**AC servo motor, 110 mm frame, 1.8 kW**

**Who and why**
- We sell motor-and-drive sets online to small builders and retrofitters of CNC machines. They swap a failed motor themselves and expect it to bolt straight in.
- Many returns come from sockets knocked in transit, so a broken socket must come off without opening the winding space. Socket covers must not get lost.

**Performance**
- 6 N m continuous at 3,000 rpm, 18 N m for seconds
- Separate 220 V three-phase drive: 7.5 A continuous, 25 A peak
- Feedback: 2,500 lines with index and commutation tracks, RS-422, 5 V
- Rotor inertia under 1.0 × 10⁻³ kg m²
- Shaft load 600 N across at mid-length and 180 N along it, toward the motor; bearing life 15,000 h at full speed
- No holding brake

**Must fit**
- Flange 110 mm square; pilot 95 h7 × 5 mm; four 9 mm holes on a 130 mm circle, bolted from behind
- Shaft 19 h6, 55 mm long; key 6 × 6 × 40 mm; M6 end thread
- Our cable sets: 28 mm aviation sockets, 4 and 15 pins

**Limits**
- Body at most 245 mm behind the flange face
- At most 115 mm above the shaft axis, socket covers shut
- At most 8 kg
- IP65, -20 to 40 °C, rated on an aluminium plate about 300 mm square and 12 mm thick

**Business**
- 10,000 a year
- Factory cost at most 100 US dollars

**Maker**
- An electric-motor firm with presswork, machining, winding, painting and assembly. Regular suppliers do castings, forgings, extrusions, mouldings, gears, sheet metal, heat treatment, springs, magnets and electronics.

The designer's answer:

**What the ratings ask for**

6 N m at 3,000 rpm is 6 × 314 = 1,885 W, so the 1.8 kW rating is covered. The hard part is making that torque inside a 110 mm square, with low inertia and little heat. The flange, shaft and sockets are given. What I can choose is the rotor's diameter and length, the winding, and how the heat gets out.

I start with the rotor. Torque grows with diameter squared times length, and inertia with diameter to the fourth times length. A rotor of 56.6 mm by 89.6 mm needs 6 / (2 × 2.25 × 10⁻⁴ m³) = 13 kPa of shear in the air gap, which surface magnets give easily. Its inertia is about ½ × 2.2 kg × 0.027² = 0.8 × 10⁻³ kg m². A 70 mm rotor of equal torque would be only 59 mm long, but its inertia would be half as much again, about 1.2 × 10⁻³. That breaks the limit, so I take the long, slim rotor and spend body length on it.

**Winding and iron**

Eight poles at 3,000 rpm give 200 Hz. I use twelve teeth with one coil on each. A distributed winding would run smoother, but its end turns cross over each other, which costs length, copper and labour. With tooth coils, a needle winds straight onto the stack, which serves the cost aim.

The teeth are 7 mm wide and carry about 0.95 mWb, so 0.00095 / (0.007 × 0.0896) = 1.5 T. Each coil has 31 turns of 1.1 mm wire, with four coils in series per phase, in star. I estimate 180 V of back-EMF between lines at full speed, and 6 A at 6 N m when warm. The voltage drops that load adds, above all at 18 N m, must still be worked out against the drive's 220 V. The stack is 256 stamped sheets of 0.35 mm M270-35A. Sheet of 0.5 mm would be cheaper, but its eddy loss rises with thickness squared.

PET liners of 0.35 mm stand 2.5 mm out of the stack at each end, and a film wedge closes each slot. Moulded nylon insulators carry the end turns. On the rear one sits a ring-shaped board that joins all 24 coil tails, so nobody splices wires by hand.

**Rotor**

Sixteen loaf-shaped neodymium magnets sit in two rows on stamped stacks. Each is 3.5 mm thick in the middle and about 1.2 mm at its edges. Twelve slots and eight poles cog 24 times a turn, every 15 degrees, so the rows stand 7.5 degrees apart. The poles are offset 3.75 degrees from the sheet's tongue, so turning one stack over gives the skew from a single die.

At full speed a magnet pulls outward with 0.0175 × 0.026 × 314² = 45 N. At 0.05 MPa the adhesive could hold that alone, but a loose magnet would wreck the motor, so an aramid band goes round each row. The running gap is (58 − 56.6) / 2 = 0.7 mm.

**Getting the heat out and the torque in**

An exposed stack clamped between the shields would save the housing, but 256 sheet edges would then have to keep out water jets. I use a 6063 extrusion with ribs, closed by two die-cast A380 shields. An extrusion die costs far less than a die for a 145 mm casting, and the ribs come free. The corners are cut back so that M8 bolt heads can be reached behind the flange.

Holding the stator takes some thought. With 0.1 mm of interference, aluminium outgrows steel by 0.0011 mm per kelvin and the grip is gone after 90 K. At the loose end of the tolerances only 0.03 mm is left, and that goes after 30 K. So the front 45 mm is shrunk in for centring, and the rest is bonded with epoxy in a 0.05 mm line. At 18 N m the bond sees 18 / (0.049 × 0.013) = 28 kPa.

**Shaft and bearings**

The bearing centres are 142 mm apart, and the load acts 41.5 mm ahead of the front one. The front bearing carries 600 × 183.6 / 142.1 = 775 N. A 6204 rated at about 12.7 kN, with the 180 N thrust included, lasts over 20,000 h at 3,000 rpm. A 6203 at the rear carries 175 N.

The front bearing is held both ways by shoulders and circlips. The rear one slides against a wave washer of about 70 N, because the aluminium housing grows more than the shaft.

The C45 shaft sees 600 × 34.5 / 673 = 31 MPa in bending at the 19 mm circlip groove. Even tripled for the notch, that is 93 MPa, where C45 endures about 250 MPa. The key takes 18 / 0.0095 = 1,900 N, under 25 MPa on its side.

The shaft stays 19 h6 past the flange face, to the back of its 19 mm lip seal. A 20 mm seat for the seal would stand 7 mm out of the flange, and a customer's old pulley might stop there. The step up to the 20 mm bearing seat lies behind the seal and leaves 1.5 mm of full thickness ahead of the circlip groove.

**Feedback**

A bare disc and sensor would be shorter, but the disc would move with the shaft's end play and need clean assembly. I buy a tested encoder with its own bearings and a spring tether. Its hub slides on an 8 mm stub until the tether lies flat, and only then is locked by two set screws. The tether's slots let the case turn 10 degrees each way to find electrical zero. A die-cast cover closes over it and carries the 15-pin socket.

**Sockets and leads**

The power socket stands on a separate die-cast block, 23 mm high, on the housing's smooth top. Four long M3 screws hold socket and block together. The phase leads pass a grommet and lie in a loose turn inside the block, so a broken socket lifts off and can be resoldered while the shields stay shut. The earth lead has its own M4 screw in the housing.

The encoder leads plug into the encoder and are long enough to connect with the cover held off. Each dust cap is moulded in one with its strap and the socket's gasket, so it cannot be lost.

**Sealing and assembly**

Three O-rings of 1.5 mm cord sit in 1.2 mm deep grooves, about 20% squeezed. An FKM lip seal closes the shaft. It goes on over a thin sleeve, because the keyway's edges would cut its lip.

The stator is wound, varnished and coated with epoxy. The housing, warmed to 160 °C, grows about 0.32 mm and slips over it. Block and power socket follow. The rotor, already in its front shield, is guided in on a fixture because the magnets pull hard. Then come the rear shield, shaft seal, encoder, phasing and cover. To reach the encoder, only the cover's four M4 screws come out.

**Check against the brief**

- Torque, speed and current: 6 A at 6 N m and 20 A at 18 N m, against 7.5 A and 25 A, estimated; the voltage under load is to be worked out, and all of it tested.
- Feedback: met by the encoder's specification.
- Inertia: about 0.8 × 10⁻³ kg m² against 1.0 × 10⁻³; met by calculation.
- Shaft loads and bearing life: met for fatigue at over 20,000 h against 15,000 h. Grease life near 100 °C is to be worked out and tested, and the grease specified.
- Brake: none, as asked.
- Flange and shaft: met, drawn to the brief's sizes. Cables: shells and pin counts match; the buyer must still confirm the pin order.
- Length: 12 + 145 + 11 + 51 = 219 mm of 245 mm; met.
- Height: 55 + 23 + 0.8 + 3 + 18.5 + 2 mm of cap = 102 mm above the axis, of 115 mm; met.
- Mass: 6.7 kg planned, perhaps 7.2 kg as the pieces add up; under 8 kg, so met either way.
- IP65 and the temperature range: to be tested.
- Heat on the stated plate: I estimate 165 W of loss, 118 °C in the winding against a 130 °C limit, and 102 °C on the housing; to be tested. The encoder is rated to 105 °C: its temperature must be worked out, and a hotter-rated one bought if needed. NBR stands about 100 °C, so the block gasket and the dust caps, which include the sockets' gaskets, must become FKM. The O-rings, listed by size alone, must be ordered in FKM too.
- Socket replacement and captive caps: met.
- Cost: not costed; quotes for 10,000 a year must show at most 100 US dollars before release. Tooth winding, the extruded housing and the shared rotor sheet serve it.

Two dangers come with the heat. The housing is hot enough to burn, so a yellow triangle 25 mm wide, printed with the hot-surface sign, is stuck on its top behind the flange, and the instructions must have the builder guard the motor where hands can reach. Without metal at its flange the motor must be derated, and the 15-pin cable has no line for a winding sensor to catch a builder who forgets. The drive must therefore ship with its overload trip at the derated current, which is to be found by test before release; the buyer has yet to agree. The instructions must allow a higher setting only for a motor on the stated aluminium plate or on metal that cools it as well.

Some weak spots stay open. Inward thrust above the wave washer's 70 N, such as the brief's 180 N, shifts the shaft by the front bearing's play, which is still to be worked out and put to the buyer. An open dust cap sticks out about 20 mm past the frame on one side.

design.py (build123d, millimetres) builds the pieces and their assembly, and ends with product, the parts list, where each made piece names the folder of its shop programs. Its other words: bodies: what moves as one, the first standing still; joins: how the copies of a body hold; joints: a tree, each at 0 in the pose drawn; order: each copy with the way it comes from, and how far; show: about six seconds of the product at work; yearly: how many are made in a year; spec: the ratings, loads, sizes and flows of such a product; drives: what moves each axis; harnesses: wires and cables with their ends, holds and runs, cut to length; tolerances: datums, sizes and fits that matter, by piece. Part 1 of 2:

FILE: design.py
"""AC servo motor of the 110 mm frame: 1.8 kW, 6 N m, 3000 rpm, 220 V, with a 2500-line encoder."""

import math

from build123d import *


# ---------------------------------------------------------------- sizes
# Round pieces are drawn about their z axis; a contour is a list of (radius, z) or (radius, z, corner radius).

# Mounting face of the 110 frame: pilot 95 h7, four 9 mm holes on a 130 circle
FRAME, FLANGE_T, FLANGE_CORNER, CAST_EDGE = 110, 12, 6, 1.5
PILOT_D, PILOT_H, PILOT_RIM_D = 95, 5, 83
MOUNT_CIRCLE, MOUNT_D, MOUNT_SINK, MOUNT_ANGLE = 130, 9, 10.5, 45
NOSE_D, NOSE_H = 58, 4.5
TIE_CIRCLE, TIE_ANGLE, TIE_M, TIE_L = 112, 31, 5, 16
TIE_SINK_D, TIE_GRIP = 10, 6
CENTRE = FRAME / 2

# Metric threads: pitch, tap drill, clearance hole
PITCH = {3: 0.5, 4: 0.7, 5: 0.8, 6: 1}
TAP_DRILL = {3: 2.5, 4: 3.3, 5: 4.2, 6: 5}
CLEAR = {3: 3.4, 4: 4.5, 5: 5.5}
DRILL_PAST = 3  # pitches of drilled hole under a blind thread

# Die castings
STOCK, DRAFT, CORE_DRAFT = 0.5, 1, 2  # machining stock, outside and inside draft
WEB_T, FRONT_WEB_T, RIB_T, RIBS = 4, 3, 3, 8  # the shields' inner webs and ribs
LEAD_IN = 0.5
# Pockets that core out the shields' rims from their joint faces
RIM_POCKETS = [[(50.3, 2.5), (53, 2.5), (53, 23), (46.5, 21.5)], [(50.3, -2.5), (46.5, -21.5), (39, -33.5), (53, -33.5), (53, -2.5)]]
CORNER_POCKETS = [[(40, 31), (43, 33.5), (36, 40.5), (36, 35.5)], [(48, 35.2), (53, 34), (53, 39.5), (48, 38.4)],
                  [(35.5, 46), (38.4, 46), (39.5, 53), (35.5, 53)]]

# Housing; a groove is (distance from the middle, width, depth)
HOUSING_L, NOTCH, TUBE_R, RIB_TIP = 145, 36, 54, 0.5
GROOVES = [(4, 2, 2), (8.2, 2, 2.5), (12.4, 2, 3), (16.6, 2, 4), (20.8, 2, 5), (25.5, 2.6, 2.8), (31, 2.6, 2.8)]
NOTCH_GROOVES = [(43, 2, 1.8), (47, 2, 1.8), (51, 2, 1.8)]
LAND = 19  # half width of the smooth top
EXTRUDED_BORE, FRONT_REGISTER, STATOR_D, REAR_REGISTER = 95, 97, 98, 99
SPIGOT_L, SPIGOT_PLAY, SPIGOT_WALL, REGISTER_L = 7, 0.02, 3, 7.5  # H7/g6
TIE_THREAD = 13
CORD, GLAND_W, GLAND_DEPTH, GLAND_AT = 1.5, 2, 1.2, 2  # O-rings and their grooves
HOUSING_END = -FLANGE_T - HOUSING_L

# Bearings (bore, outside, width, inner ring's outside), lip seal and rings
FRONT_BEARING, REAR_BEARING = (20, 47, 14, 28.6), (17, 40, 12, 24.4)
FRONT_SEAT, FRONT_HUB_D, FRONT_HUB_END, FRONT_LAND_D = -7, 54, -27, 38
SEAL_OD, SEAL_W, SEAL_SEAT = 40, 7, -3.5
BORE_CLIP = dict(t=1.75, slot=1.85, groove=49.5, lug=6.4, back=4.4, hole=2.5, gap=7.3)  # DIN 472 47
SHAFT_CLIP = dict(t=1.2, slot=1.3, groove=19, lug=4, back=2.6, hole=2, gap=3.6, wide=4)  # DIN 471 20
SHIM_ID, SHIM_T = 37, 0.3  # DIN 988, picked in steps of 0.05 to take up the end float between outer ring and bore circlip
WAVE_OD, WAVE_ID, WAVE_T, WAVE_H = 39.6, 33.2, 0.5, 1.9  # 3.55 high when free; 70 N as fitted, 51 to 78 N over the lengths' tolerances
FRONT_BEARING_AT = FRONT_SEAT - FRONT_BEARING[2]

# Rear shield
REAR_T, REAR_CORNER, REAR_BLEND, REAR_FLATS = 11, 1.5, 5, 109
REAR_HUB_D, REAR_HUB_END, REAR_HOLE = 48, 8, 26
COVER_REGISTER, COVER_SPIGOT_ID = 75, 68
REAR_END = HOUSING_END - REAR_T
REAR_BEARING_AT = REAR_END + WEB_T + WAVE_H

# Encoder cover
COVER_L, COVER_D, COVER_EDGE = 51, 78.5, 2
COVER_WALL = 3
FIN_L, FIN_SPAN, FIN_T, FINS = 42, 81, 1.4, (-13, 13, 19.5, 26)
FOOT_T, FOOT_W, COVER_CIRCLE, COVER_ANGLE, COVER_M, COVER_SCREW_L, COVER_THREAD = 6, 10, 91, -34, 4, 12, 7.2
TOWER_AT, TOWER_TOP, TOWER_THREAD = 22, 54.5, 7
TOWER_PAD, TOWER_NECK = 10, 33  # the socket's pad overhangs a narrower neck
TOWER_ROOM = 28

# Power block, and the aviation sockets of the 28 mm shell: four M3 screws on a 30 mm square
BLOCK, BLOCK_H, BLOCK_CORNER, BLOCK_AT = 40, 23, 3, -134
BLOCK_ROOM, ROOM_CORNER, BOSS_R, BLOCK_THREAD = 34, 1.8, 4, 5
GASKET_T, GASKET_FLAT, GASKET_SEAT_D, SQUEEZED = 1, 13, 49, 0.8  # flat gaskets keep this share of their thickness
SOCKET, SOCKET_T, SOCKET_CORNER, SOCKET_PITCH, SOCKET_M = 38, 3, 3.5, 30, 3
BARREL_D, BARREL_H, BARREL_BORE, BARREL_PITCH, BARREL_TURNS = 32, 18.5, 26, 1.5, 9
INSERT_TOP, INSERT_D, INSERT_BACK, CUP_L = 8, 24, 3, 3.5
POWER_PIN_D, SIGNAL_PIN_D, PIN_TIP, LEADING_TIP = 2.5, 1.5, 17.5, 21  # pin 1, earth or screen, is longer and mates first
POWER_PIN_RINGS, SIGNAL_PIN_RINGS = [(6.5, 4, 180)], [(0, 1, 0), (9, 10, 0), (4.5, 4, 45)]  # radius, count, angle of the first
LONG_SCREW_L, SHORT_SCREW_L = 32, 10
LOCK_WASHER = {3: (5.6, 1), 4: (7, 1.2)}  # DIN 7980: outside, section
LEAD_AT, LEAD_HOLE, LEAD_SINK_D, LEAD_SINK = -141, 12, 18, 3.2
GROMMET_BORE, GROMMET_OD, GROMMET_LIP, GROMMET_GRIP = 8, 16, 2, 3
EARTH_AT, EARTH_M, EARTH_L, LUG_T, LUG_L, LUG_RISE = (-126, 8.5), 4, 8, 0.8, 12, 1.7

# Dust caps, hanging open on their straps
CAP_D, CAP_GRIP, CAP_H, LID_D, LID_T, LID_DISH, DISH_DEPTH = 35, 0.8, 15, 38, 2, 27, 0.4
STRAP_W, STRAP_T, STRAP_BEND, STRAP_FALL, STRAP_ANGLE, CAP_TILT = 9, 1, 5, 20, 66, 38
STRAP_LEAD, TAB_L = 2.5, 5

# Labels
LABEL_L, LABEL_W, LABEL_T, LABEL_CORNER, LABEL_AT = 40, 30, 0.2, 2, -76
STICKER_D, STICKER_AT = 10, -49.5
WARNING_R, WARNING_AT = 16, (-28, -3)  # a triangle printed with the hot-surface sign

# Shaft end 19 h6 with a 6 x 6 x 40 parallel key, form C (GB/T 1096), and an M6 centre hole
SHAFT_D, SHAFT_L, SHAFT_STEP = 19, 55, -3.7  # the step to the bearing seat lies behind the seal
KEY_W, KEY_L, KEY_FROM, KEYWAY_L, KEYWAY_DEPTH, KEY_ANGLE, KEY_HOLE_AT = 6, 40, 9.5, 43.5, 3.5, 9, 34
KEYWAY_W = KEY_W - 0.02  # N9
END_M, END_THREAD = 6, 16
COLLAR_D, CORE_BORE, CORE_PRESS, RING_PRESS, NECK_D, JOURNAL_PRESS = 28, 25, 0.032, 0.065, 21.5, 0.005
CORE_KEYWAY_W, CORE_KEYWAY_DEPTH = 6, 1.6  # for the rotor laminations' tongues, in line with the key
STUB_D, STUB_NECK_D, STUB_PLAY, STUB_CENTRE_D, STUB_FLAT, STUB_FLAT_L = 8, 14, 0.01, 4, 0.5, 8  # the encoder's stub, 8 g6

# Stator: 12 teeth, 31 turns a tooth, four coils in series a phase, in star; 60 V per 1000 rpm and 1 N m per A when warm
TEETH, STATOR_BORE, TOOTH_W, SLOT_FROM, SLOT_TO, SLOT_MOUTH, SLOT_CORNER = 12, 58, 7, 30.8, 44.5, 3, 0.6
PHASES = (("U", "black"), ("V", "blue"), ("W", "brown"))
SHEET_T, SHEETS, STACK_FRONT = 0.35, 256, -34
# The stack's front half is shrunk in, which centres it. The housing outgrows it by 0.0011 mm a kelvin, so the rear half is bonded:
# 13,000 mm2 of class H epoxy in a 0.05 line take 18 N m at 0.03 MPa, and carry heat across when the housing is hot
SHRINK_FIT, SHRINK_L, BOND_BORE = 0.1, 45, 98.2
SEAM_ANGLES, BACK_NOTCH_W, BACK_NOTCH_DEPTH = (30, 150, 270), 3, 1.5
LINER_T, CREEPAGE, WEDGE_T, WEDGE_W, WEDGE_NOSE = 0.35, 2.5, 0.35, 8, 2
INSULATOR_T, INSULATOR_OD, INSULATOR_ID, FENCE_T, FENCE_H, POST_H = 1.5, 96, 58.3, 1.3, 16, 14
WIRE_D, ENAMEL, WIRE_PITCH, LAYER_TURNS = 1.1, 0.03, 1.18, (10, 10, 8, 3)  # the coils leave a 3.2 lane for a 2.4 winding needle
CROSS_LIFT, TAIL_BEND, JOG_OUT, JOG_IN, JOG_IN_AT, TAIL_L = 2, 1.6, 50, 90, 7.7, 14.5
STACK_L = SHEETS * SHEET_T
STACK_MID = STACK_FRONT - STACK_L / 2
COIL_L = STACK_L + 2 * CREEPAGE
WEDGE_L = COIL_L + 2 * WEDGE_NOSE
LAYER_R = [TOOTH_W / 2 + LINER_T + ENAMEL + WIRE_D / 2 + k * WIRE_PITCH for k in range(len(LAYER_TURNS))]

# Rotor: two rows of eight loaf magnets, skewed against cogging
POLES, ROWS, SKEW, CORE_FLATS, CORE_D = 8, 2, 7.5, 49, 54.6
TONGUE_H, TONGUE_PLAY, TONGUE_RELIEF, PUNCH_CORNER = 1.45, 0.04, 1.2, 0.25
MAGNET_W, MAGNET_T, MAGNET_L, MAGNET_CROWN, MAGNET_EDGE, MAGNET_PLAY, BAND_T = 19, 3.5, 44.5, 21, 0.3, 0.1, 0.3
RING_D, RING_T = 54, 5
ROW_L, ROW_SHEETS = STACK_L / ROWS, SHEETS // ROWS

# Connection board: it joins the 24 coil tails into three phases and a star
BOARD_D, BOARD_HOLE, BOARD_T, TAIL_HOLE, PHASE_HOLE, PHASE_PAD = 92, 61.4, 1.6, 1.4, 1.75, (41.5, -1.2)

# Encoder of the 48 mm pattern with an 8 mm hollow shaft; z runs rearward from its case's front face
ENCODER_D, ENCODER_H, ENCODER_EDGE, ENCODER_GAP, TETHER_BOSS_D, TETHER_RELIEF = 48, 23, 1.5, 5, 30, 1
HUB_D, HUB_FROM, HUB_PLAY, HUB_COLLAR_D, HUB_COLLAR_L, SET_M, SET_L = 12, -1, 0.5, 15, 6, 3, 4
PLUG_AT, PLUG_BASE, PLUG_ROOM = -16, (22, 5.6, 3.2), (20.2, 4.4, 3)  # its JST GH socket of 15 pins
SIGNALS = ("SHIELD", "+5V", "GND", "A+", "B+", "Z+", "A-", "B-", "Z-", "U+", "V+", "W+", "U-", "V-", "W-")  # the socket's pins 1 to 15
PLUG_PINS = ("Z+", "Z-", "A+", "A-", "B-", "B+", "+5V", "SHIELD", "GND", "W+", "W-", "U+", "U-", "V-", "V+")  # the plug's, pair by pair
TETHER_T, TETHER_W, TETHER_WAIST, TETHER_HOLE, TETHER_BEND, TETHER_STEP = 0.15, 24, 13, 19.5, 0.8, 24
WING_W, WING_END, WING_SCREW_R, WING_SWING, WING_SCREW_L = 18, 32, 28.5, 20, 6
HUB_TO = ENCODER_H + HUB_PLAY + HUB_COLLAR_L


# ---------------------------------------------------------------- contours and sketches
def tan(degrees):
    return math.tan(math.radians(degrees))


def polar(radius, degrees):
    return radius * math.cos(math.radians(degrees)), radius * math.sin(math.radians(degrees))


def circle_of(radius, count, first=0):
    return [polar(radius, first + 360 * k / count) for k in range(count)]


def square_of(pitch, x=0, y=0):
    return [(x + a * pitch / 2, y + b * pitch / 2) for a, b in ((1, 1), (-1, 1), (-1, -1), (1, -1))]


MOUNT_HOLES = circle_of(MOUNT_CIRCLE / 2, 4, MOUNT_ANGLE)
TIE_HOLES = circle_of(TIE_CIRCLE / 2, 4, TIE_ANGLE)
COVER_HOLES = circle_of(COVER_CIRCLE / 2, 4, COVER_ANGLE)
COVER_TAPS = [(-x, y) for x, y in COVER_HOLES]  # the same, seen from the shaft end
SOCKET_HOLES = square_of(SOCKET_PITCH)
WING_HOLES = circle_of(WING_SCREW_R, 2)
POWER_PINS = [p for ring in POWER_PIN_RINGS for p in circle_of(*ring)]
SIGNAL_PINS = [p for ring in SIGNAL_PIN_RINGS for p in circle_of(*ring)]
SIDES, TOP = (0, 90, 180, 270), 90
UP = (Align.CENTER, Align.CENTER, Align.MIN)
DOWN = (Align.CENTER, Align.CENTER, Align.MAX)


def outline(points, plane=Plane.XZ):
    """A closed sketch through the points; a third number rounds that corner."""
    with BuildSketch(plane) as sketch:
        Polygon(*[p[:2] for p in points], align=None)
        for x, y, *corner in points:
            if corner:
                fillet(sketch.vertices().sort_by_distance((x, y, 0))[0], corner[0])
    return sketch.sketch


def band(r0, r1, z0, z1):
    """The section of a plain ring or groove."""
    return outline([(r0, z0), (r1, z0), (r1, z1), (r0, z1)])


def to_axis(contour):
    """The section between a contour and the axis."""
    return outline([(0, contour[0][1]), *contour, (0, contour[-1][1])])


def spigot_contour(register, face, way, reach):
    """A spigot from its lead-in to the joint face, and along that face."""
    r, end = (register - SPIGOT_PLAY) / 2, face + way * SPIGOT_L
    return [(r - LEAD_IN, end), (r, end - 2 * way * LEAD_IN), (r, face), (reach, face)]


def gland(register, face, way):
    """A spigot's O-ring groove: floor radius, lower z, upper z."""
    return (register / 2 - GLAND_DEPTH, *sorted(face + way * z for z in (GLAND_AT, GLAND_AT + GLAND_W)))


def outside_of(contour):
    """The section that turning takes off round a spigot or pilot."""
    (r, end), (reach, face) = contour[0], contour[-1]
    clear = end + math.copysign(1, end - face)
    return outline([(r, clear), *contour, (reach, clear)])


def tapped_hole(size, depth):
    """A blind thread from z = 0 downward, with the drilled hole under it."""
    r, floor = TAP_DRILL[size] / 2, -depth - DRILL_PAST * PITCH[size]
    with BuildPart() as hole:
        revolve(outline([(0, 0), (size / 2, 0), (size / 2, -depth), (r, -depth), (r, floor), (0, floor - r * tan(20))]), Axis.Z)
    return hole.part


def core_pin(d, depth):
    """The room that a drafted pin of the die leaves, from z = 0 downward."""
    with BuildPart() as pin:
        Cone(d / 2 - depth * tan(1.5 * CORE_DRAFT), d / 2, depth, align=DOWN)
    return pin.part


def ribs(r0, r1, plane):
    """The roots of a shield's radial ribs."""
    with BuildSketch(plane) as sketch:
        with PolarLocations((r0 + r1) / 2, RIBS, 180 / RIBS):
            Rectangle(r1 - r0, RIB_T)
    return sketch.sketch


def pockets(plans, mouth, floor):
    """Drafted pockets from the height mouth to the height floor, in each quarter of a shield."""
    with BuildPart() as quarter:
        for plan in plans:
            rim = outline([(x, y, 1) for x, y in plan], Plane.XY).wire()
            sole = rim.offset_2d(-abs(floor - mouth) * tan(1.5 * CORE_DRAFT))
            loft([Pos(0, 0, mouth) * Face(rim), Pos(0, 0, floor) * Face(sole)], ruled=True)
    with BuildPart() as rooms:
        with PolarLocations(0, 4):
            add(quarter.part)
    return rooms.part


def terminal_room(plane, depth=0):
    """The room under a socket, between the four screw bosses, at a depth along its drafted core."""
    inset = depth * tan(CORE_DRAFT)
    with BuildSketch(plane) as sketch:
        Rectangle(BLOCK_ROOM - 2 * inset, BLOCK_ROOM - 2 * inset)
        with Locations(*square_of(SOCKET_PITCH + 2 * BOSS_R)):
            RectangleRounded(4 * BOSS_R + 2 * inset, 4 * BOSS_R + 2 * inset, BOSS_R + inset, mode=Mode.SUBTRACT)
        fillet(sketch.vertices().filter_by(lambda v: max(abs(v.X), abs(v.Y)) > BLOCK_ROOM / 2 - inset - 0.01), ROOM_CORNER - inset)
    return sketch.sketch


# ---------------------------------------------------------------- shields, housing and covers
FLANGE_REACH, REAR_REACH, COVER_REACH = 78, 68, 61  # radii that clear each piece's corners
PILOT_CONTOUR = [(PILOT_D / 2 - LEAD_IN, PILOT_H), (PILOT_D / 2, PILOT_H - LEAD_IN), (PILOT_D / 2, 0), (FLANGE_REACH, 0)]
SEAL_BORE = [(SEAL_OD / 2 + 1, NOSE_H), (SEAL_OD / 2, NOSE_H - 1), (SEAL_OD / 2, SEAL_SEAT), (FRONT_LAND_D / 2, SEAL_SEAT)]
FRONT_BORE = [(FRONT_BEARING[1] / 2 + LEAD_IN, FRONT_HUB_END), (FRONT_BEARING[1] / 2, FRONT_HUB_END + LEAD_IN),
              (FRONT_BEARING[1] / 2, FRONT_SEAT), (FRONT_LAND_D / 2, FRONT_SEAT)]
BORE_CLIP_AT = FRONT_BEARING_AT - SHIM_T - BORE_CLIP["t"]
FRONT_CLIP_GROOVE = (BORE_CLIP["groove"] / 2, BORE_CLIP_AT, BORE_CLIP_AT + BORE_CLIP["slot"])
FRONT_SPIGOT, FRONT_GLAND = spigot_contour(FRONT_REGISTER, -FLANGE_T, -1, FLANGE_REACH), gland(FRONT_REGISTER, -FLANGE_T, -1)


def cast_front_shield():
    back, end = -FLANGE_T - STOCK, -FLANGE_T - SPIGOT_L
    spigot, hub, seat, seal = FRONT_REGISTER / 2, FRONT_HUB_D / 2, FRONT_BEARING[1] / 2, SEAL_OD / 2
    land = FRONT_LAND_D / 2 - STOCK
    with BuildPart() as shield:
        with BuildSketch(Plane.XY.offset(back)):
            RectangleRounded(FRAME, FRAME, FLANGE_CORNER)
        extrude(amount=STOCK - back, taper=DRAFT)
        fillet(shield.edges().group_by(Axis.Z)[-1], CAST_EDGE)
        Cylinder(PILOT_D / 2, 3 * FLANGE_T, mode=Mode.SUBTRACT)
        # pilot, recess and nose; seal and bearing bores; hub, web and spigot
        revolve(outline([
            (PILOT_D / 2 + 0.6, 0), (PILOT_D / 2 + 0.4, PILOT_H), (PILOT_RIM_D / 2, PILOT_H, 0.8), (PILOT_RIM_D / 2 - 0.8, 0, 1.5),
            (NOSE_D / 2, 0, 1.2), (NOSE_D / 2 - 0.4, NOSE_H, 0.8),
            (seal - 0.25, NOSE_H), (seal - 0.7, SEAL_SEAT + STOCK, 0.5), (land - 0.2, SEAL_SEAT + STOCK), (land + 0.1, FRONT_SEAT - STOCK),
            (seat - 1, FRONT_SEAT - STOCK, 0.8), (seat - 0.3, FRONT_HUB_END),
            (hub, FRONT_HUB_END), (hub + 0.7, -FRONT_WEB_T, 1), (spigot - SPIGOT_WALL - 0.6, -FRONT_WEB_T, 1.5),
            (spigot - SPIGOT_WALL, end),
            (spigot + 0.3, end), (spigot + STOCK, -FLANGE_T)]), Axis.Z)
        extrude(ribs(hub - 1, spigot - 2, Plane.XY.offset(1 - FRONT_WEB_T)), amount=-FLANGE_T - 2, taper=CORE_DRAFT)
        add(pockets(RIM_POCKETS + CORNER_POCKETS, back, -WEB_T), mode=Mode.SUBTRACT)
        with Locations(*[(x, y, STOCK) for x, y in MOUNT_HOLES]):
            add(core_pin(MOUNT_D - STOCK, STOCK - back), mode=Mode.SUBTRACT)
        with Locations(*[(x, y, STOCK) for x, y in TIE_HOLES]):
            add(core_pin(TIE_SINK_D - STOCK, FLANGE_T - TIE_GRIP), mode=Mode.SUBTRACT)
            add(core_pin(CLEAR[TIE_M], STOCK - back), mode=Mode.SUBTRACT)
    return shield.part


def make_front_shield():
    with BuildPart() as shield:
        add(cast_front_shield())
        revolve(outside_of(PILOT_CONTOUR), Axis.Z, mode=Mode.SUBTRACT)
        revolve(outside_of(FRONT_SPIGOT), Axis.Z, mode=Mode.SUBTRACT)
        revolve(band(CENTRE, *FRONT_GLAND), Axis.Z, mode=Mode.SUBTRACT)
        revolve(to_axis(SEAL_BORE + FRONT_BORE[::-1]), Axis.Z, mode=Mode.SUBTRACT)
        revolve(band(0, *FRONT_CLIP_GROOVE), Axis.Z, mode=Mode.SUBTRACT)
        with Locations(*MOUNT_HOLES):
            CounterSinkHole(MOUNT_D / 2, MOUNT_SINK / 2, counter_sink_angle=90)
        with Locations(*TIE_HOLES):
            CounterBoreHole(CLEAR[TIE_M] / 2, TIE_SINK_D / 2, FLANGE_T - TIE_GRIP)
    return shield.part


STATOR_SHOULDER = STACK_FRONT + FLANGE_T
SHRINK_END = STATOR_SHOULDER - SHRINK_L
HOUSING_BORE = [(REAR_REGISTER / 2 + LEAD_IN, -HOUSING_L), (REAR_REGISTER / 2, 1.4 - HOUSING_L),
                (REAR_REGISTER / 2, REGISTER_L - HOUSING_L),
                (BOND_BORE / 2, REGISTER_L + 1 - HOUSING_L), (BOND_BORE / 2, SHRINK_END - 1),
                (STATOR_D / 2, SHRINK_END), (STATOR_D / 2, STATOR_SHOULDER), (FRONT_REGISTER / 2, STATOR_SHOULDER),
                (FRONT_REGISTER / 2, -1.4), (FRONT_REGISTER / 2 + LEAD_IN, 0)]
# On the housing's top: (along the shaft from its front end, across)
BLOCK_HOLES = square_of(SOCKET_PITCH, BLOCK_AT + FLANGE_T)
LEAD_HOLE_AT, EARTH_HOLE_AT = (LEAD_AT + FLANGE_T, 0), (EARTH_AT[0] + FLANGE_T, EARTH_AT[1])
TOP_WALL = 10  # holes this deep pass the top wall


def housing_section():
    with BuildSketch() as section:
        Circle(TUBE_R)
        Rectangle(FRAME, 2 * NOTCH)
        Rectangle(2 * NOTCH, FRAME)
        for at, width, depth in GROOVES:
            with Locations(*[Rot(0, 0, side) * Pos(CENTRE, y) for side in SIDES for y in (at, -at) if side != TOP or at > LAND]):
                SlotOverall(2 * depth, width, mode=Mode.SUBTRACT)
        for at, width, depth in NOTCH_GROOVES:
            with Locations(*[Rot(0, 0, side) * Pos(at, y) for side in SIDES for y in (NOTCH, -NOTCH)]):
                SlotOverall(2 * depth, width, rotation=90, mode=Mode.SUBTRACT)
        tips = section.vertices().filter_by(lambda v: any(abs(abs(c) - face) < 1e-4 for c in (v.X, v.Y) for face in (CENTRE, NOTCH)))
        fillet(tips, RIB_TIP)
        Circle(EXTRUDED_BORE / 2, mode=Mode.SUBTRACT)
    return section.sketch


def make_housing():
    top = Plane((0, CENTRE, 0), x_dir=(0, 0, 1), z_dir=(0, 1, 0))
    with BuildPart() as housing:
        extrude(housing_section(), amount=-HOUSING_L)
        revolve(to_axis(HOUSING_BORE), Axis.Z, mode=Mode.SUBTRACT)
        with Locations(*TIE_HOLES):
            with Locations(Location(), Location((0, 0, -HOUSING_L), (180, 0, 0))):
                add(tapped_hole(TIE_M, TIE_THREAD), mode=Mode.SUBTRACT)
        # the block's screws end in the wall; the holes that pass it lie inside the gasket
        with Locations(top):
            with Locations(*BLOCK_HOLES):
                add(tapped_hole(SOCKET_M, BLOCK_THREAD), mode=Mode.SUBTRACT)
            with Locations(EARTH_HOLE_AT):
                Hole(EARTH_M / 2, TOP_WALL)
            with Locations(LEAD_HOLE_AT):
                CounterBoreHole(LEAD_HOLE / 2, LEAD_SINK_D / 2, LEAD_SINK, TOP_WALL)
    return housing.part


REAR_SPIGOT, REAR_GLAND = spigot_contour(REAR_REGISTER, 0, 1, REAR_REACH), gland(REAR_REGISTER, 0, 1)
COVER_SPIGOT, COVER_GLAND = spigot_contour(COVER_REGISTER, -REAR_T, -1, REAR_REACH), gland(COVER_REGISTER, -REAR_T, -1)
REAR_BORE = [(REAR_BEARING[1] / 2 + LEAD_IN, REAR_HUB_END), (REAR_BEARING[1] / 2, REAR_HUB_END - LEAD_IN),
             (REAR_BEARING[1] / 2, WEB_T - REAR_T),
             (REAR_HOLE / 2, WEB_T - REAR_T), (REAR_HOLE / 2, -REAR_T)]
WING_BOSS_H = 3


def cast_rear_shield():
    back, floor, end = -REAR_T - STOCK, WEB_T - REAR_T, -REAR_T - SPIGOT_L
    spigot, cover, hub, seat, hole = REAR_REGISTER / 2, COVER_REGISTER / 2, REAR_HUB_D / 2, REAR_BEARING[1] / 2, REAR_HOLE / 2
    with BuildPart() as shield:
        with BuildSketch(Plane.XY.offset(STOCK)) as plate:
            Rectangle(REAR_FLATS, REAR_FLATS, rotation=45)
            Rectangle(FRAME, FRAME, mode=Mode.INTERSECT)
            Rectangle(FRAME, 2 * NOTCH)
            Rectangle(2 * NOTCH, FRAME)
            corners = plate.vertices().sort_by_distance((0, 0, 0))
            fillet(corners[:8], REAR_BLEND)
            fillet(corners[8:], REAR_CORNER)
        extrude(amount=back - STOCK, taper=DRAFT)
        Cylinder(spigot - 2, 3 * REAR_T, mode=Mode.SUBTRACT)
        # housing spigot, web and hub; bearing bore; encoder face and cover spigot
        revolve(outline([
            (spigot + STOCK, 0), (spigot + 0.3, SPIGOT_L), (spigot - SPIGOT_WALL, SPIGOT_L), (spigot - SPIGOT_WALL - 0.6, floor, 1.5),
            (hub + 0.6, floor, 1.5), (hub, REAR_HUB_END),
            (seat - 0.3, REAR_HUB_END), (seat - 0.9, floor + STOCK, 0.8), (hole - 0.3, floor + STOCK), (hole - 0.7, -REAR_T),
            (COVER_SPIGOT_ID / 2, -REAR_T, 0.5), (COVER_SPIGOT_ID / 2 + 0.4, end), (cover + 0.3, end), (cover + STOCK, back),
            (spigot + STOCK, back)]), Axis.Z)
        extrude(ribs(hub - 1, spigot - 2, Plane.XY.offset(floor - 1)), amount=REAR_T, taper=CORE_DRAFT)
        with BuildSketch(Plane.XY.offset(floor - 1)):
            with Locations(*COVER_TAPS):
                Circle(BOSS_R)
        extrude(amount=1 - floor + 1, taper=CORE_DRAFT)
        with BuildSketch(Plane.XY.offset(floor - 1)):
            with Locations(*WING_HOLES):
                Circle(BOSS_R + 0.5)
        extrude(amount=WING_BOSS_H + 1, taper=2 * CORE_DRAFT)
        add(pockets(RIM_POCKETS, STOCK, floor), mode=Mode.SUBTRACT)
        with Locations(*[Location((x, y, back), (180, 0, 0)) for x, y in COVER_TAPS]):
            add(core_pin(TAP_DRILL[COVER_M] - 0.2, COVER_THREAD - 2), mode=Mode.SUBTRACT)
        with Locations(*[Location((x, y, back), (180, 0, 0)) for x, y in TIE_HOLES]):
            add(core_pin(TIE_SINK_D - STOCK, REAR_T - TIE_GRIP), mode=Mode.SUBTRACT)
            add(core_pin(CLEAR[TIE_M], STOCK - back), mode=Mode.SUBTRACT)
    return shield.part


def make_rear_shield():
    with BuildPart() as shield:
        add(cast_rear_shield())
        for contour, groove in ((REAR_SPIGOT, REAR_GLAND), (COVER_SPIGOT, COVER_GLAND)):
            revolve(outside_of(contour), Axis.Z, mode=Mode.SUBTRACT)
            revolve(band(CENTRE, *groove), Axis.Z, mode=Mode.SUBTRACT)
        revolve(to_axis(REAR_BORE), Axis.Z, mode=Mode.SUBTRACT)
        with Locations(*[Location((x, y, -REAR_T), (180, 0, 0)) for x, y in TIE_HOLES]):
            CounterBoreHole(CLEAR[TIE_M] / 2, TIE_SINK_D / 2, REAR_T - TIE_GRIP)
        with Locations(*[Location((x, y, -REAR_T), (180, 0, 0)) for x, y in COVER_TAPS]):
            add(tapped_hole(COVER_M, COVER_THREAD), mode=Mode.SUBTRACT)
        with Locations(*WING_HOLES):
            Hole(SOCKET_M / 2)
    return shield.part


COVER_MOUTH = COVER_REGISTER / 2 - STOCK
COVER_BORE = [(COVER_REGISTER / 2 + LEAD_IN, 0), (COVER_REGISTER / 2, 1.4), (COVER_REGISTER / 2, REGISTER_L),
              (COVER_MOUTH - STOCK, REGISTER_L + 1)]
TOWER = Plane((0, TOWER_TOP, TOWER_AT), x_dir=(0, 0, -1), z_dir=(0, 1, 0))


def cover_room():
    """The cup's inside as cast."""
    roof = COVER_L - COVER_WALL
    with BuildPart() as room:
        revolve(to_axis([(COVER_MOUTH, -STOCK), (COVER_MOUTH - roof * tan(1.4 * DRAFT), roof, COVER_EDGE)]), Axis.Z)
    return room.part


def tower_room():
    """The shaft from the encoder socket down into the cup."""
    with BuildPart() as room:
        loft([terminal_room(TOWER.offset(2 - depth), depth) for depth in (0, TOWER_TOP / 2)], ruled=True)
        with BuildSketch(TOWER.offset(2)):
            Rectangle(2 * BLOCK, TOWER_ROOM)
        extrude(amount=-TOWER_TOP / 2, taper=CORE_DRAFT, mode=Mode.INTERSECT)
    return room.part


def tower_section(z, grow):
    """The encoder socket's pad on its neck, seen along the shaft."""
    pad, neck, under = BLOCK / 2 + grow, TOWER_NECK / 2 + grow, TOWER_TOP - TOWER_PAD - grow
    side = [(neck, 0), (neck, under - (pad - neck)), (pad, under), (pad, TOWER_TOP + STOCK / 2 + grow)]
    return outline(side + [(-x, y) for x, y in side[::-1]], Plane.XY.offset(z))


def cast_encoder_cover():
    lean = (FIN_L + STOCK) * tan(0.75 * DRAFT)
    with BuildPart() as cover:
        revolve(to_axis([(COVER_D / 2 + COVER_L * tan(DRAFT), -STOCK), (COVER_D / 2, COVER_L, COVER_EDGE)]), Axis.Z)
        with BuildSketch(Plane.XY.offset(-STOCK)):
            with PolarLocations((COVER_CIRCLE - FOOT_W) / 2, 4, COVER_ANGLE):
                SlotCenterToCenter(FOOT_W, FOOT_W)
        extrude(amount=FOOT_T + STOCK, taper=CORE_DRAFT)
        # fins stand out from the cup on all four sides and leave a gap at each screw; the tower takes the place of the inner ones on top
        with BuildPart(mode=Mode.PRIVATE) as fin:
            for z, grow in ((-STOCK, lean), (FIN_L, 0)):
                with BuildSketch(Plane.XY.offset(z)):
                    Rectangle(FIN_SPAN / 4 + 2 * grow, FIN_T + 2 * grow)
            loft(ruled=True)
        with Locations(*[Rot(0, 0, side) * Pos(3 * FIN_SPAN / 8, y) for side in SIDES for y in FINS if side != TOP or y > BLOCK / 2]):
            add(fin.part)
        with BuildPart() as tower:
            loft([tower_section(TOWER_AT - BLOCK / 2, lean), tower_section(FIN_L, 0)], ruled=True)
            fillet(tower.edges().group_by(Axis.Z)[-1].filter_by(lambda e: abs(e.center().X) > 1), BLOCK_CORNER)
        add(cover_room(), mode=Mode.SUBTRACT)
        add(tower_room(), mode=Mode.SUBTRACT)
    return cover.part


def make_encoder_cover():
    with BuildPart() as cover:
        add(cast_encoder_cover())
        split(bisect_by=Plane.XY, keep=Keep.TOP)
        split(bisect_by=TOWER, keep=Keep.BOTTOM)
        revolve(to_axis(COVER_BORE), Axis.Z, mode=Mode.SUBTRACT)
        with Locations(*COVER_HOLES):
            Hole(CLEAR[COVER_M] / 2)
        with Locations(TOWER):
            with Locations(*SOCKET_HOLES):
                add(tapped_hole(SOCKET_M, TOWER_THREAD), mode=Mode.SUBTRACT)
    return cover.part


def cast_power_block():
    with BuildPart() as block:
        with BuildSketch(Plane.XY.offset(-STOCK)):
            RectangleRounded(BLOCK + STOCK, BLOCK + STOCK, BLOCK_CORNER)
        extrude(amount=BLOCK_H + 2 * STOCK, taper=DRAFT)
        fillet(block.edges().group_by(Axis.Z)[-1], CAST_EDGE)
        loft([terminal_room(Plane.XY.offset(depth - STOCK), depth) for depth in (0, BLOCK_H + 2 * STOCK)], ruled=True, mode=Mode.SUBTRACT)
    return block.part


def make_power_block():
    with BuildPart() as block:
        add(cast_power_block())
        Box(2 * BLOCK, 2 * BLOCK, BLOCK_H, align=UP, mode=Mode.INTERSECT)
        # the gasket's seat leaves four corners, which stand on the housing's bare metal and earth the block
        Cylinder(GASKET_SEAT_D / 2, SQUEEZED * GASKET_T, align=UP, mode=Mode.SUBTRACT)
        with Locations(*SOCKET_HOLES):
            Hole(CLEAR[SOCKET_M] / 2)
    return block.part


GASKET_REACH = BLOCK_ROOM / 2 - 0.2
GASKET_WINDOW = [(GASKET_REACH * c - y * s, GASKET_REACH * s + y * c, 2)
                 for c, s in circle_of(1, 4) for y in (-GASKET_FLAT / 2, GASKET_FLAT / 2)]


def gasket_plan():
    with BuildSketch() as plan:
        Rectangle(BLOCK, BLOCK)
        Circle(GASKET_SEAT_D / 2 - 0.2, mode=Mode.INTERSECT)
        fillet(plan.vertices(), BLOCK_CORNER)
    return plan.sketch


def make_block_gasket():
    with BuildPart() as gasket:
        with BuildSketch():
            add(gasket_plan())
            add(outline(GASKET_WINDOW, Plane.XY), mode=Mode.SUBTRACT)
            with Locations(*SOCKET_HOLES):
                Circle(CLEAR[SOCKET_M] / 2, mode=Mode.SUBTRACT)
        extrude(amount=GASKET_T)
    return gasket.part


def strap_line():
    """The middle of a dust cap's strap, from the gasket's edge to the lid's."""
    with BuildLine() as line:
        lead = Line((SOCKET / 2, STRAP_T / 2), (SOCKET / 2 + STRAP_LEAD, STRAP_T / 2))
        droop = JernArc(lead @ 1, lead % 1, STRAP_BEND, -STRAP_ANGLE)
        fall = Line(droop @ 1, droop @ 1 + (droop % 1) * STRAP_FALL)
        rise = JernArc(fall @ 1, fall % 1, STRAP_BEND, STRAP_ANGLE - CAP_TILT)
        Line(rise @ 1, rise @ 1 + (rise % 1) * STRAP_LEAD)
    return Plane.YZ * line.wire()


def lid_plane():
    """The outer face of a dust cap's lid; z points into the cap."""
    way = Vector(0, *polar(1, -CAP_TILT))
    return Plane(strap_line() @ 1 + way * (LID_D / 2 - 1.5), x_dir=(1, 0, 0), z_dir=(0, *polar(1, 90 - CAP_TILT))).offset(-STRAP_T / 2)


def make_dust_cap():
    lid = lid_plane()
    with BuildPart() as cap:
        with BuildSketch():
            RectangleRounded(SOCKET, SOCKET, SOCKET_CORNER)
            Circle(INSERT_D / 2 + 1, mode=Mode.SUBTRACT)
            with Locations(*SOCKET_HOLES):
                Circle(CLEAR[SOCKET_M] / 2, mode=Mode.SUBTRACT)
        extrude(amount=STRAP_T)
        with BuildSketch(Plane.XZ.offset(-SOCKET / 2)):
            Rectangle(STRAP_W, STRAP_T, align=(Align.CENTER, Align.MIN))
        sweep(path=strap_line())
        with BuildSketch(lid):
            Circle(LID_D / 2)
            with Locations((0, LID_D / 2)):
                RectangleRounded(STRAP_W, 2 * TAB_L, 3)
        extrude(amount=LID_T)
        with BuildSketch(lid):
            Circle(CAP_D / 2)
            Circle((BARREL_D - CAP_GRIP) / 2, mode=Mode.SUBTRACT)
        extrude(amount=CAP_H)
        with BuildSketch(lid):
            Circle(LID_DISH / 2)
        extrude(amount=DISH_DEPTH, mode=Mode.SUBTRACT)
    return cap.part


def make_rating_label():
    with BuildPart() as label:
        with BuildSketch():
            RectangleRounded(LABEL_L, LABEL_W, LABEL_CORNER)
        extrude(amount=LABEL_T)
    return label.part


def make_round_label():
    with BuildPart() as label:
        Cylinder(STICKER_D / 2, LABEL_T, align=UP)
    return label.part


def make_warning_label():
    with BuildPart() as label:
        with BuildSketch():
            add(outline([(x, y, LABEL_CORNER) for x, y in circle_of(WARNING_R, 3, 90)], Plane.XY))
        extrude(amount=LABEL_T)
    return label.part


# ---------------------------------------------------------------- stator
def slot_corners(inset=0):
    """A slot between two parallel-sided teeth, lying along x, as (x, y, corner radius)."""
    half = 180 / TEETH
    side = [(x, x * tan(half) - (TOOTH_W / 2 + inset) / math.cos(math.radians(half))) for x in (SLOT_FROM + inset, SLOT_TO - inset)]
    return [(x, -y, SLOT_CORNER - inset) for x, y in side] + [(x, y, SLOT_CORNER - inset) for x, y in side[::-1]]


def slot_section():
    with BuildSketch() as slot:
        add(outline(slot_corners(), Plane.XY))
        with Locations((SLOT_FROM - 1, 0)):
            Rectangle(2 * SLOT_MOUTH, SLOT_MOUTH)
    return slot.sketch


# Notches in the stator's back take the three weld seams; the top one runs on the key of the fixture that shrinks the housing on
NOTCH_FLOOR, NOTCH_HALF = STATOR_D / 2 - BACK_NOTCH_DEPTH, BACK_NOTCH_W / 2
BACK_NOTCH = [(STATOR_D / 2 + 0.4, NOTCH_HALF, 0.3), (NOTCH_FLOOR, NOTCH_HALF, 0.4), (NOTCH_FLOOR, -NOTCH_HALF, 0.4),
              (STATOR_D / 2 + 0.4, -NOTCH_HALF, 0.3)]
NOTCH_ANGLES = (*SEAM_ANGLES, TOP)


def make_stator_lamination():
    with BuildPart() as sheet:
        with BuildSketch():
            Circle((STATOR_D + SHRINK_FIT) / 2)
            Circle(STATOR_BORE / 2, mode=Mode.SUBTRACT)
            with PolarLocations(0, TEETH, 180 / TEETH):
                add(slot_section(), mode=Mode.SUBTRACT)
            with Locations(*[Rot(0, 0, angle) for angle in NOTCH_ANGLES]):
                add(outline(BACK_NOTCH, Plane.XY), mode=Mode.SUBTRACT)
        extrude(amount=SHEET_T)
    return sheet.part


def liner_section():
    with BuildSketch() as section:
        add(outline(slot_corners(), Plane.XY))
        add(outline(slot_corners(LINER_T), Plane.XY), mode=Mode.SUBTRACT)
        with Locations((SLOT_FROM, 0)):
            Rectangle(SLOT_MOUTH, SLOT_MOUTH, mode=Mode.SUBTRACT)
    return section.sketch


def make_slot_liner():
    with BuildPart() as liner:
        extrude(liner_section(), amount=COIL_L / 2, both=True)
    return liner.part


def make_slot_wedge():
    """It shuts a slot's mouth, and laps each lip of the liner by the creepage distance."""
    with BuildPart() as wedge:
        with BuildSketch():
            RectangleRounded(WEDGE_W, WEDGE_L, WEDGE_NOSE)
        extrude(amount=WEDGE_T)
    return wedge.part


def make_end_insulator():
    inner, crown, saddle = INSULATOR_ID / 2, CREEPAGE + LINER_T + TOOTH_W / 2, TOOTH_W / 2 - 0.05
    lean = FENCE_H * tan(DRAFT)
    with BuildPart() as insulator:
        # a plate over the yoke and teeth, with a fence that keeps the coils out of the bore and centres the connection board
        revolve(outline([(inner, 0), (INSULATOR_OD / 2, 0), (INSULATOR_OD / 2 - 0.1, INSULATOR_T), (inner + FENCE_T + lean, INSULATOR_T),
                         (inner + FENCE_T, FENCE_H), (inner + lean, FENCE_H)]), Axis.Z)
        with BuildSketch():
            with PolarLocations(0, TEETH, 180 / TEETH):
                add(outline(slot_corners(), Plane.XY))
        extrude(amount=FENCE_H, mode=Mode.SUBTRACT)
        mouth = extrude(outline([(-SLOT_MOUTH / 2, 0), (SLOT_MOUTH / 2, 0), (SLOT_MOUTH / 2 + lean, FENCE_H),
                                 (-SLOT_MOUTH / 2 - lean, FENCE_H)],
                                Plane.YZ.offset(inner - 1)), amount=2 * SLOT_MOUTH, mode=Mode.PRIVATE)
        with PolarLocations(0, TEETH, 180 / TEETH):
            add(mouth, mode=Mode.SUBTRACT)
        # each tooth has a round saddle, cored from below, and a post that carries the board
        with BuildPart(mode=Mode.PRIVATE) as tooth:
            extrude(outline([(-saddle, 1), (saddle, 1), (saddle - 0.1, crown, saddle - 0.2), (0.1 - saddle, crown, saddle - 0.2)],
                            Plane.YZ.offset(inner + 0.5)), amount=SLOT_TO - inner)
            with BuildSketch(Plane.XY.offset(1)):
                with Locations((SLOT_TO, 0)):
                    Rectangle(FENCE_T + lean, TOOTH_W - 1, align=(Align.MIN, Align.CENTER))
            extrude(amount=POST_H - 1, taper=DRAFT)
        hollow = saddle - FENCE_T
        pocket = extrude(outline([(-hollow, 0), (hollow, 0), (hollow - 0.2, crown - FENCE_T, hollow - 0.3),
                                  (0.2 - hollow, crown - FENCE_T, hollow - 0.3)],
                                 Plane.YZ.offset(SLOT_FROM)), amount=SLOT_TO - SLOT_FROM, mode=Mode.PRIVATE)
        pocket &= extrude(outline([(SLOT_FROM + 0.1, 0), (SLOT_TO - 0.5, 0), (SLOT_TO - 0.7, crown), (SLOT_FROM + 0.3, crown)]),
                          amount=TOOTH_W, both=True, mode=Mode.PRIVATE)
        with PolarLocations(0, TEETH):
            add(tooth.part)
            add(pocket, mode=Mode.SUBTRACT)
    return insulator.part


def coil_turns():
    """Each turn: where it runs forward, where it runs back, where the next begins, and how far it overhangs the liner at the rear."""
    (c, s), floor, legs = polar(1, 180 / TEETH), SLOT_TO - LINER_T - WIRE_PITCH / 2, []
    for layer, (r, count) in enumerate(zip(LAYER_R, LAYER_TURNS)):
        places = sorted(((floor - r * s) / c - k * WIRE_PITCH for k in range(count + 1)), reverse=layer % 2 == 0)
        legs += [((a, r), (b, -r)) for a, b in zip(places, places[1:])]
    turns = [(forth, back, following, CROSS_LIFT if following[0] - back[0] > WIRE_PITCH else 0)
             for (forth, back), (following, _) in zip(legs, legs[1:])]
    return [*turns, (*legs[-1], None, TAIL_L)]


def jog(degrees):
    """How far an S-bend of a coil's tail steps aside."""
    along, across = polar(2 * TAIL_BEND, degrees)
    return 2 * TAIL_BEND - along, across


# The starting tail steps out round the end turns and in again, away from the housing: (height past the liner, step aside, length)
TAIL_JOGS = [(JOG_IN_AT, *jog(JOG_IN)), (0, -jog(JOG_OUT)[0], jog(JOG_OUT)[1])]
COIL_TURNS, TAIL_END = coil_turns(), -COIL_L / 2 - TAIL_L
COIL_START, COIL_FINISH = (COIL_TURNS[0][0][0] - sum(aside for _, aside, _ in TAIL_JOGS), LAYER_R[0]), COIL_TURNS[-1][1]


def make_coil():
    """One length of enamelled wire round a tooth that lies along x. It steps sideways at the front, and from layer to layer at the rear."""
    front, rear = COIL_L / 2, -COIL_L / 2
    start = tail = Vector(*COIL_START, TAIL_END)
    with BuildPart() as coil:
        with BuildLine() as wire:
            for height, aside, length in TAIL_JOGS:
                straight, half = Line(tail, (tail.X, tail.Y, rear - height - length)), Vector(aside, 0, length) / 2
                bend = TangentArc(straight @ 1, straight @ 1 + half, tangent=(0, 0, 1))
                tail = TangentArc(bend @ 1, bend @ 1 + half, tangent=bend % 1) @ 1
            for forth, back, following, overhang in COIL_TURNS:
                Line((*forth, rear), (*forth, front))
                TangentArc((*forth, front), (*back, front), tangent=(0, 0, 1))
                rear = -front - overhang
                Line((*back, front), (*back, rear))
                if following:
                    TangentArc((*back, rear), (*following, rear), tangent=(0, 0, -1))
        with BuildSketch(Plane(start)):
            Circle(WIRE_D / 2 + ENAMEL)
        sweep(path=wire.wire())
    return coil.part


def at_each_tooth(x, y):
    """A place beside each tooth, as it lies on the connection board, which faces rearward."""
    return [(y * s - x * c, x * s + y * c) for c, s in circle_of(1, TEETH)]


START_HOLES, FINISH_HOLES = at_each_tooth(*COIL_START), at_each_tooth(*COIL_FINISH)
PHASE_HOLES = at_each_tooth(*PHASE_PAD)[:len(PHASES)]


def make_connection_board():
    with BuildPart() as board:
        revolve(band(BOARD_HOLE / 2, BOARD_D / 2, 0, BOARD_T), Axis.Z)
        with Locations(*START_HOLES, *FINISH_HOLES):
            Hole(TAIL_HOLE / 2)
        with Locations(*PHASE_HOLES):
            Hole(PHASE_HOLE / 2)
    return board.part


# ---------------------------------------------------------------- rotor
FRONT_JOURNAL, REAR_JOURNAL, CORE_SEAT = FRONT_BEARING[0] + JOURNAL_PRESS, REAR_BEARING[0] + JOURNAL_PRESS, CORE_BORE + CORE_PRESS
COLLAR_END, SEAT_END, NECK_END = STACK_FRONT + RING_T, STACK_FRONT - STACK_L - RING_T - 2, REAR_BEARING_AT + REAR_BEARING[2]
ENCODER_AT, STUB_SEAT = REAR_END - ENCODER_GAP, STUB_D - STUB_PLAY
JOURNAL_END, STUB_AT, SHAFT_TAIL = REAR_BEARING_AT - 2, ENCODER_AT - HUB_FROM + 1.5, ENCODER_AT - HUB_TO - 1
CORE_KEYWAY = (SEAT_END - CORE_KEYWAY_W / 2, STACK_FRONT)  # the centres of its ends; it is open to the rear
SET_ANGLES = (0, TOP)
SHAFT_CLIP_GROOVE = (SHAFT_CLIP["groove"] / 2, FRONT_SEAT, FRONT_SEAT + SHAFT_CLIP["slot"])
# From each end to the collar
SHAFT_FRONT = [(SHAFT_D / 2 - 0.8, SHAFT_L), (SHAFT_D / 2, SHAFT_L - 0.8), (SHAFT_D / 2, SHAFT_STEP),
               (FRONT_JOURNAL / 2, SHAFT_STEP - 0.5),
               (FRONT_JOURNAL / 2, FRONT_BEARING_AT), (COLLAR_D / 2 - LEAD_IN, FRONT_BEARING_AT),
               (COLLAR_D / 2, FRONT_BEARING_AT - LEAD_IN)]
SHAFT_REAR = [(STUB_SEAT / 2 - 0.3, SHAFT_TAIL), (STUB_SEAT / 2, SHAFT_TAIL + LEAD_IN), (STUB_SEAT / 2, STUB_AT),
              (STUB_NECK_D / 2, STUB_AT + (STUB_NECK_D - STUB_D) / 2), (STUB_NECK_D / 2, JOURNAL_END),
              (REAR_JOURNAL / 2 - LEAD_IN, JOURNAL_END), (REAR_JOURNAL / 2, JOURNAL_END + 1), (REAR_JOURNAL / 2, NECK_END),
              (NECK_D / 2, NECK_END), (NECK_D / 2, SEAT_END), (CORE_SEAT / 2 - LEAD_IN, SEAT_END), (CORE_SEAT / 2, SEAT_END + 1.5),
              (CORE_SEAT / 2, COLLAR_END), (COLLAR_D / 2, COLLAR_END)]


def make_shaft():
    with BuildPart() as shaft:
        revolve(to_axis(SHAFT_FRONT + SHAFT_REAR[::-1]), Axis.Z)
        revolve(band(COLLAR_D, *SHAFT_CLIP_GROOVE), Axis.Z, mode=Mode.SUBTRACT)
        with BuildSketch(Plane((0, SHAFT_D / 2, KEY_FROM + KEYWAY_L / 2), x_dir=(0, 0, 1), z_dir=(0, 1, 0))):
            SlotOverall(KEYWAY_L, KEYWAY_W)
        extrude(amount=-KEYWAY_DEPTH, mode=Mode.SUBTRACT)
        with Locations((0, 0, SHAFT_L)):
            add(tapped_hole(END_M, END_THREAD), mode=Mode.SUBTRACT)
            Cone(END_M / 2, END_M / 2 + LEAD_IN, LEAD_IN / tan(30), align=DOWN, mode=Mode.SUBTRACT)
        with BuildSketch(Plane((0, CORE_SEAT / 2, sum(CORE_KEYWAY) / 2), x_dir=(0, 0, 1), z_dir=(0, 1, 0))):
            SlotCenterToCenter(CORE_KEYWAY[1] - CORE_KEYWAY[0], CORE_KEYWAY_W)
        extrude(amount=-CORE_KEYWAY_DEPTH, mode=Mode.SUBTRACT)
        # flats for the encoder's set screws clock its disc to the magnets
        with Locations(*[Rot(0, 0, angle) * Pos(STUB_D / 2, 0, SHAFT_TAIL) for angle in SET_ANGLES]):
            Box(2 * STUB_FLAT, STUB_D, STUB_FLAT_L, align=UP, mode=Mode.SUBTRACT)
        with Locations((0, 0, SHAFT_TAIL)):
            Cone(STUB_CENTRE_D / 2, 0, STUB_CENTRE_D / 2 / tan(30), align=UP, mode=Mode.SUBTRACT)
    return shaft.part


def make_key():
    with BuildPart() as key:
        with BuildSketch() as plan:
            Rectangle(KEY_L, KEY_W, align=(Align.MIN, Align.CENTER))
            fillet(plan.vertices().group_by(Axis.X)[0], KEY_W / 2 - 0.01)
        extrude(amount=KEY_W)
        chamfer(key.edges().group_by(Axis.Z)[0] + key.edges().group_by(Axis.Z)[-1], 0.3)
        with Locations((KEY_HOLE_AT, 0, KEY_W)):  # for a jacking screw
            CounterSinkHole(TAP_DRILL[3] / 2, CLEAR[3] / 2, counter_sink_angle=90)
    return key.part


RING_BORE = CORE_SEAT - RING_PRESS  # aluminium needs more interference to stay tight when hot


def press_bore(bore, length):
    r = bore / 2
    return [(r + LEAD_IN, length), (r, length - LEAD_IN), (r, LEAD_IN), (r + LEAD_IN, 0)]


POLE_ANGLE = SKEW / 2  # off the tongue, so that a stack that is turned over stands skewed to the other

def rotor_rim():
    """Eight flats, with ribs between them that locate the magnets."""
    with BuildSketch() as rim:
        Circle(CORE_D / 2)
        with PolarLocations(CORE_FLATS / 2 + MAGNET_T, POLES, POLE_ANGLE):
            Rectangle(2 * MAGNET_T, MAGNET_W + MAGNET_PLAY, mode=Mode.SUBTRACT)
        fillet(rim.vertices(), PUNCH_CORNER)
    return rim.sketch


def rotor_bore():
    """The shaft's hole, with a tongue for its keyway."""
    tongue = CORE_KEYWAY_W - TONGUE_PLAY
    with BuildSketch() as bore:
        Circle(CORE_BORE / 2)
        with Locations((0, CORE_BORE / 2 - TONGUE_H)):
            Rectangle(tongue + 2 * TONGUE_RELIEF, 2 * TONGUE_H + TONGUE_RELIEF)
            Rectangle(tongue, 2 * TONGUE_H, align=(Align.CENTER, Align.MIN), mode=Mode.SUBTRACT)
        fillet(bore.vertices().filter_by(lambda v: v.Y > 1), PUNCH_CORNER)
    return bore.sketch


def make_rotor_lamination():
    with BuildPart() as sheet:
        extrude(rotor_rim(), amount=SHEET_T)
        extrude(rotor_bore(), amount=SHEET_T, mode=Mode.SUBTRACT)
    return sheet.part


def make_balance_ring():
    with BuildPart() as ring:
        Cylinder(RING_D / 2, RING_T, align=UP)
        revolve(to_axis(press_bore(RING_BORE, RING_T)), Axis.Z, mode=Mode.SUBTRACT)
    return ring.part


CROWN_CENTRE = CORE_FLATS / 2 + MAGNET_T - MAGNET_CROWN


def make_magnet():
    with BuildPart() as magnet:
        with BuildSketch() as loaf:
            with Locations((CORE_FLATS / 2, 0)):
                Rectangle(2 * MAGNET_T, MAGNET_W, align=(Align.MIN, Align.CENTER))
            with Locations((CROWN_CENTRE, 0)):
                Circle(MAGNET_CROWN, mode=Mode.INTERSECT)
            chamfer(loaf.vertices().group_by(Axis.X)[0], MAGNET_EDGE)
        extrude(amount=MAGNET_L)
    return magnet.part


def make_magnet_band():
    """Tape drawn taut from crown to crown."""
    with BuildPart() as wrap:
        for radius, mode in ((MAGNET_CROWN + BAND_T, Mode.ADD), (MAGNET_CROWN, Mode.SUBTRACT)):
            with BuildSketch():
                RegularPolygon(CROWN_CENTRE, POLES, rotation=POLE_ANGLE)
                offset(amount=radius)
            extrude(amount=ROW_L, mode=mode)
    return wrap.part


# ---------------------------------------------------------------- encoder, bought as one tested unit
SET_AT = HUB_TO - HUB_COLLAR_L / 2
SET_WAYS = [(*polar(1, 180 - angle), 0) for angle in SET_ANGLES]
SET_PLACES = [Location(Plane((0, 0, SET_AT), z_dir=way).offset(STUB_D / 2 - STUB_FLAT + SET_L)) for way in SET_WAYS]


def make_encoder_case():
    """It holds the preloaded bearings, lamp, disc, sensor and line drivers, which are left undrawn."""
    with BuildPart() as case:
        revolve(outline([(HUB_D / 2, 0), (TETHER_BOSS_D / 2, 0), (TETHER_BOSS_D / 2, TETHER_RELIEF), (ENCODER_D / 2, TETHER_RELIEF),
                         (ENCODER_D / 2, ENCODER_H, ENCODER_EDGE), (HUB_D / 2, ENCODER_H)]), Axis.Z)
        with Locations((0, PLUG_AT, ENCODER_H + PLUG_BASE[2])):
            Box(*PLUG_BASE, align=DOWN)
            Box(*PLUG_ROOM, align=DOWN, mode=Mode.SUBTRACT)
    return case.part


def make_encoder_hub():
    with BuildPart() as hub:
        revolve(to_axis([(HUB_D / 2, HUB_FROM), (HUB_D / 2, HUB_TO - HUB_COLLAR_L), (HUB_COLLAR_D / 2, HUB_TO - HUB_COLLAR_L),
                         (HUB_COLLAR_D / 2, HUB_TO, LEAD_IN)]), Axis.Z)
        revolve(to_axis([(r, z + HUB_FROM) for r, z in press_bore(STUB_D, HUB_TO - HUB_FROM)]), Axis.Z, mode=Mode.SUBTRACT)
        with Locations(*SET_PLACES):
            Cylinder(SET_M / 2, 2 * SET_L, mode=Mode.SUBTRACT)
    return hub.part


def make_encoder_tether():
    """A leaf that keeps the encoder from turning, and gives along the shaft."""
    low, high = TETHER_T / 2 - ENCODER_GAP, -TETHER_T / 2
    with BuildPart() as tether:
        with BuildSketch(Plane.XZ):
            with BuildLine():
                FilletPolyline((-WING_END - 1, low), (-TETHER_STEP, low), (-TETHER_STEP, high), (TETHER_STEP, high), (TETHER_STEP, low),
                               (WING_END + 1, low),
                               radius=TETHER_BEND + TETHER_T / 2)
                offset(amount=TETHER_T / 2)
            make_face()
        extrude(amount=TETHER_W, both=True)
        extrude(outline(tether_plan(WING_END), Plane.XY), amount=2 * ENCODER_GAP, both=True, mode=Mode.INTERSECT)
        with BuildSketch():
            Circle(TETHER_HOLE / 2)
            with PolarLocations(0, 2):
                add(wing_slot())
        extrude(amount=-ENCODER_GAP, mode=Mode.SUBTRACT)
    return tether.part


def tether_plan(end):
    """The tether seen along the shaft, with its wings ending at end."""
    quarter = [(end, WING_W / 2, 2), (TETHER_WAIST, WING_W / 2, 2), (TETHER_WAIST / 2, TETHER_W / 2, 2)]
    half = quarter + [(-x, y, r) for x, y, r in quarter[::-1]]
    return half + [(-x, -y, r) for x, y, r in half]


def wing_slot():
    with BuildSketch() as slot:
        with BuildLine(mode=Mode.PRIVATE) as arc:
            CenterArc((0, 0), WING_SCREW_R, -WING_SWING / 2, WING_SWING)
        SlotArc(arc.wire(), CLEAR[SOCKET_M])
    return slot.sketch


# ---------------------------------------------------------------- bought parts
def make_socket(pins, pin_d):
    """Shell and insert of a flanged aviation socket; the coupling thread is drawn as rings."""
    top, crest, root = SOCKET_T + BARREL_H, BARREL_D / 2, BARREL_D / 2 - 0.55 * BARREL_PITCH
    first = top - 1 - BARREL_TURNS * BARREL_PITCH
    thread = [(r, first + (k + part) * BARREL_PITCH) for k in range(BARREL_TURNS)
              for r, part in ((root, 0.1), (crest, 0.42), (crest, 0.58), (root, 0.9))]
    with BuildPart() as socket:
        with BuildSketch():
            RectangleRounded(SOCKET, SOCKET, SOCKET_CORNER)
            with Locations(*SOCKET_HOLES):
                Circle(CLEAR[SOCKET_M] / 2, mode=Mode.SUBTRACT)
        extrude(amount=SOCKET_T)
        revolve(to_axis([(INSERT_D / 2, -INSERT_BACK), (INSERT_D / 2, SOCKET_T), (crest, SOCKET_T), (root, SOCKET_T + 0.8), *thread,
                         (root, top, 0.6),
                         (BARREL_BORE / 2, top, 0.4), (BARREL_BORE / 2, INSERT_TOP)]), Axis.Z)
        with Locations((-BARREL_BORE / 2, 0, INSERT_TOP)):  # the key that clocks the plug
            Box(2.5, 2.5, top - INSERT_TOP - 1, align=UP)
        with Locations(*pins):
            Hole(pin_d / 2)
    return socket.part


def make_contact(d, tip):
    """A socket's pin, which comes set in the insert between its collar and its solder cup."""
    r, wide = d / 2, d / 2 + 0.3
    with BuildPart() as pin:
        revolve(to_axis([(wide, -INSERT_BACK - CUP_L), (wide, -INSERT_BACK), (r, -INSERT_BACK), (r, INSERT_TOP),
                         (wide, INSERT_TOP), (wide, INSERT_TOP + 1), (r, INSERT_TOP + 1), (r, tip, 0.4 * d)]), Axis.Z)
    return pin.part
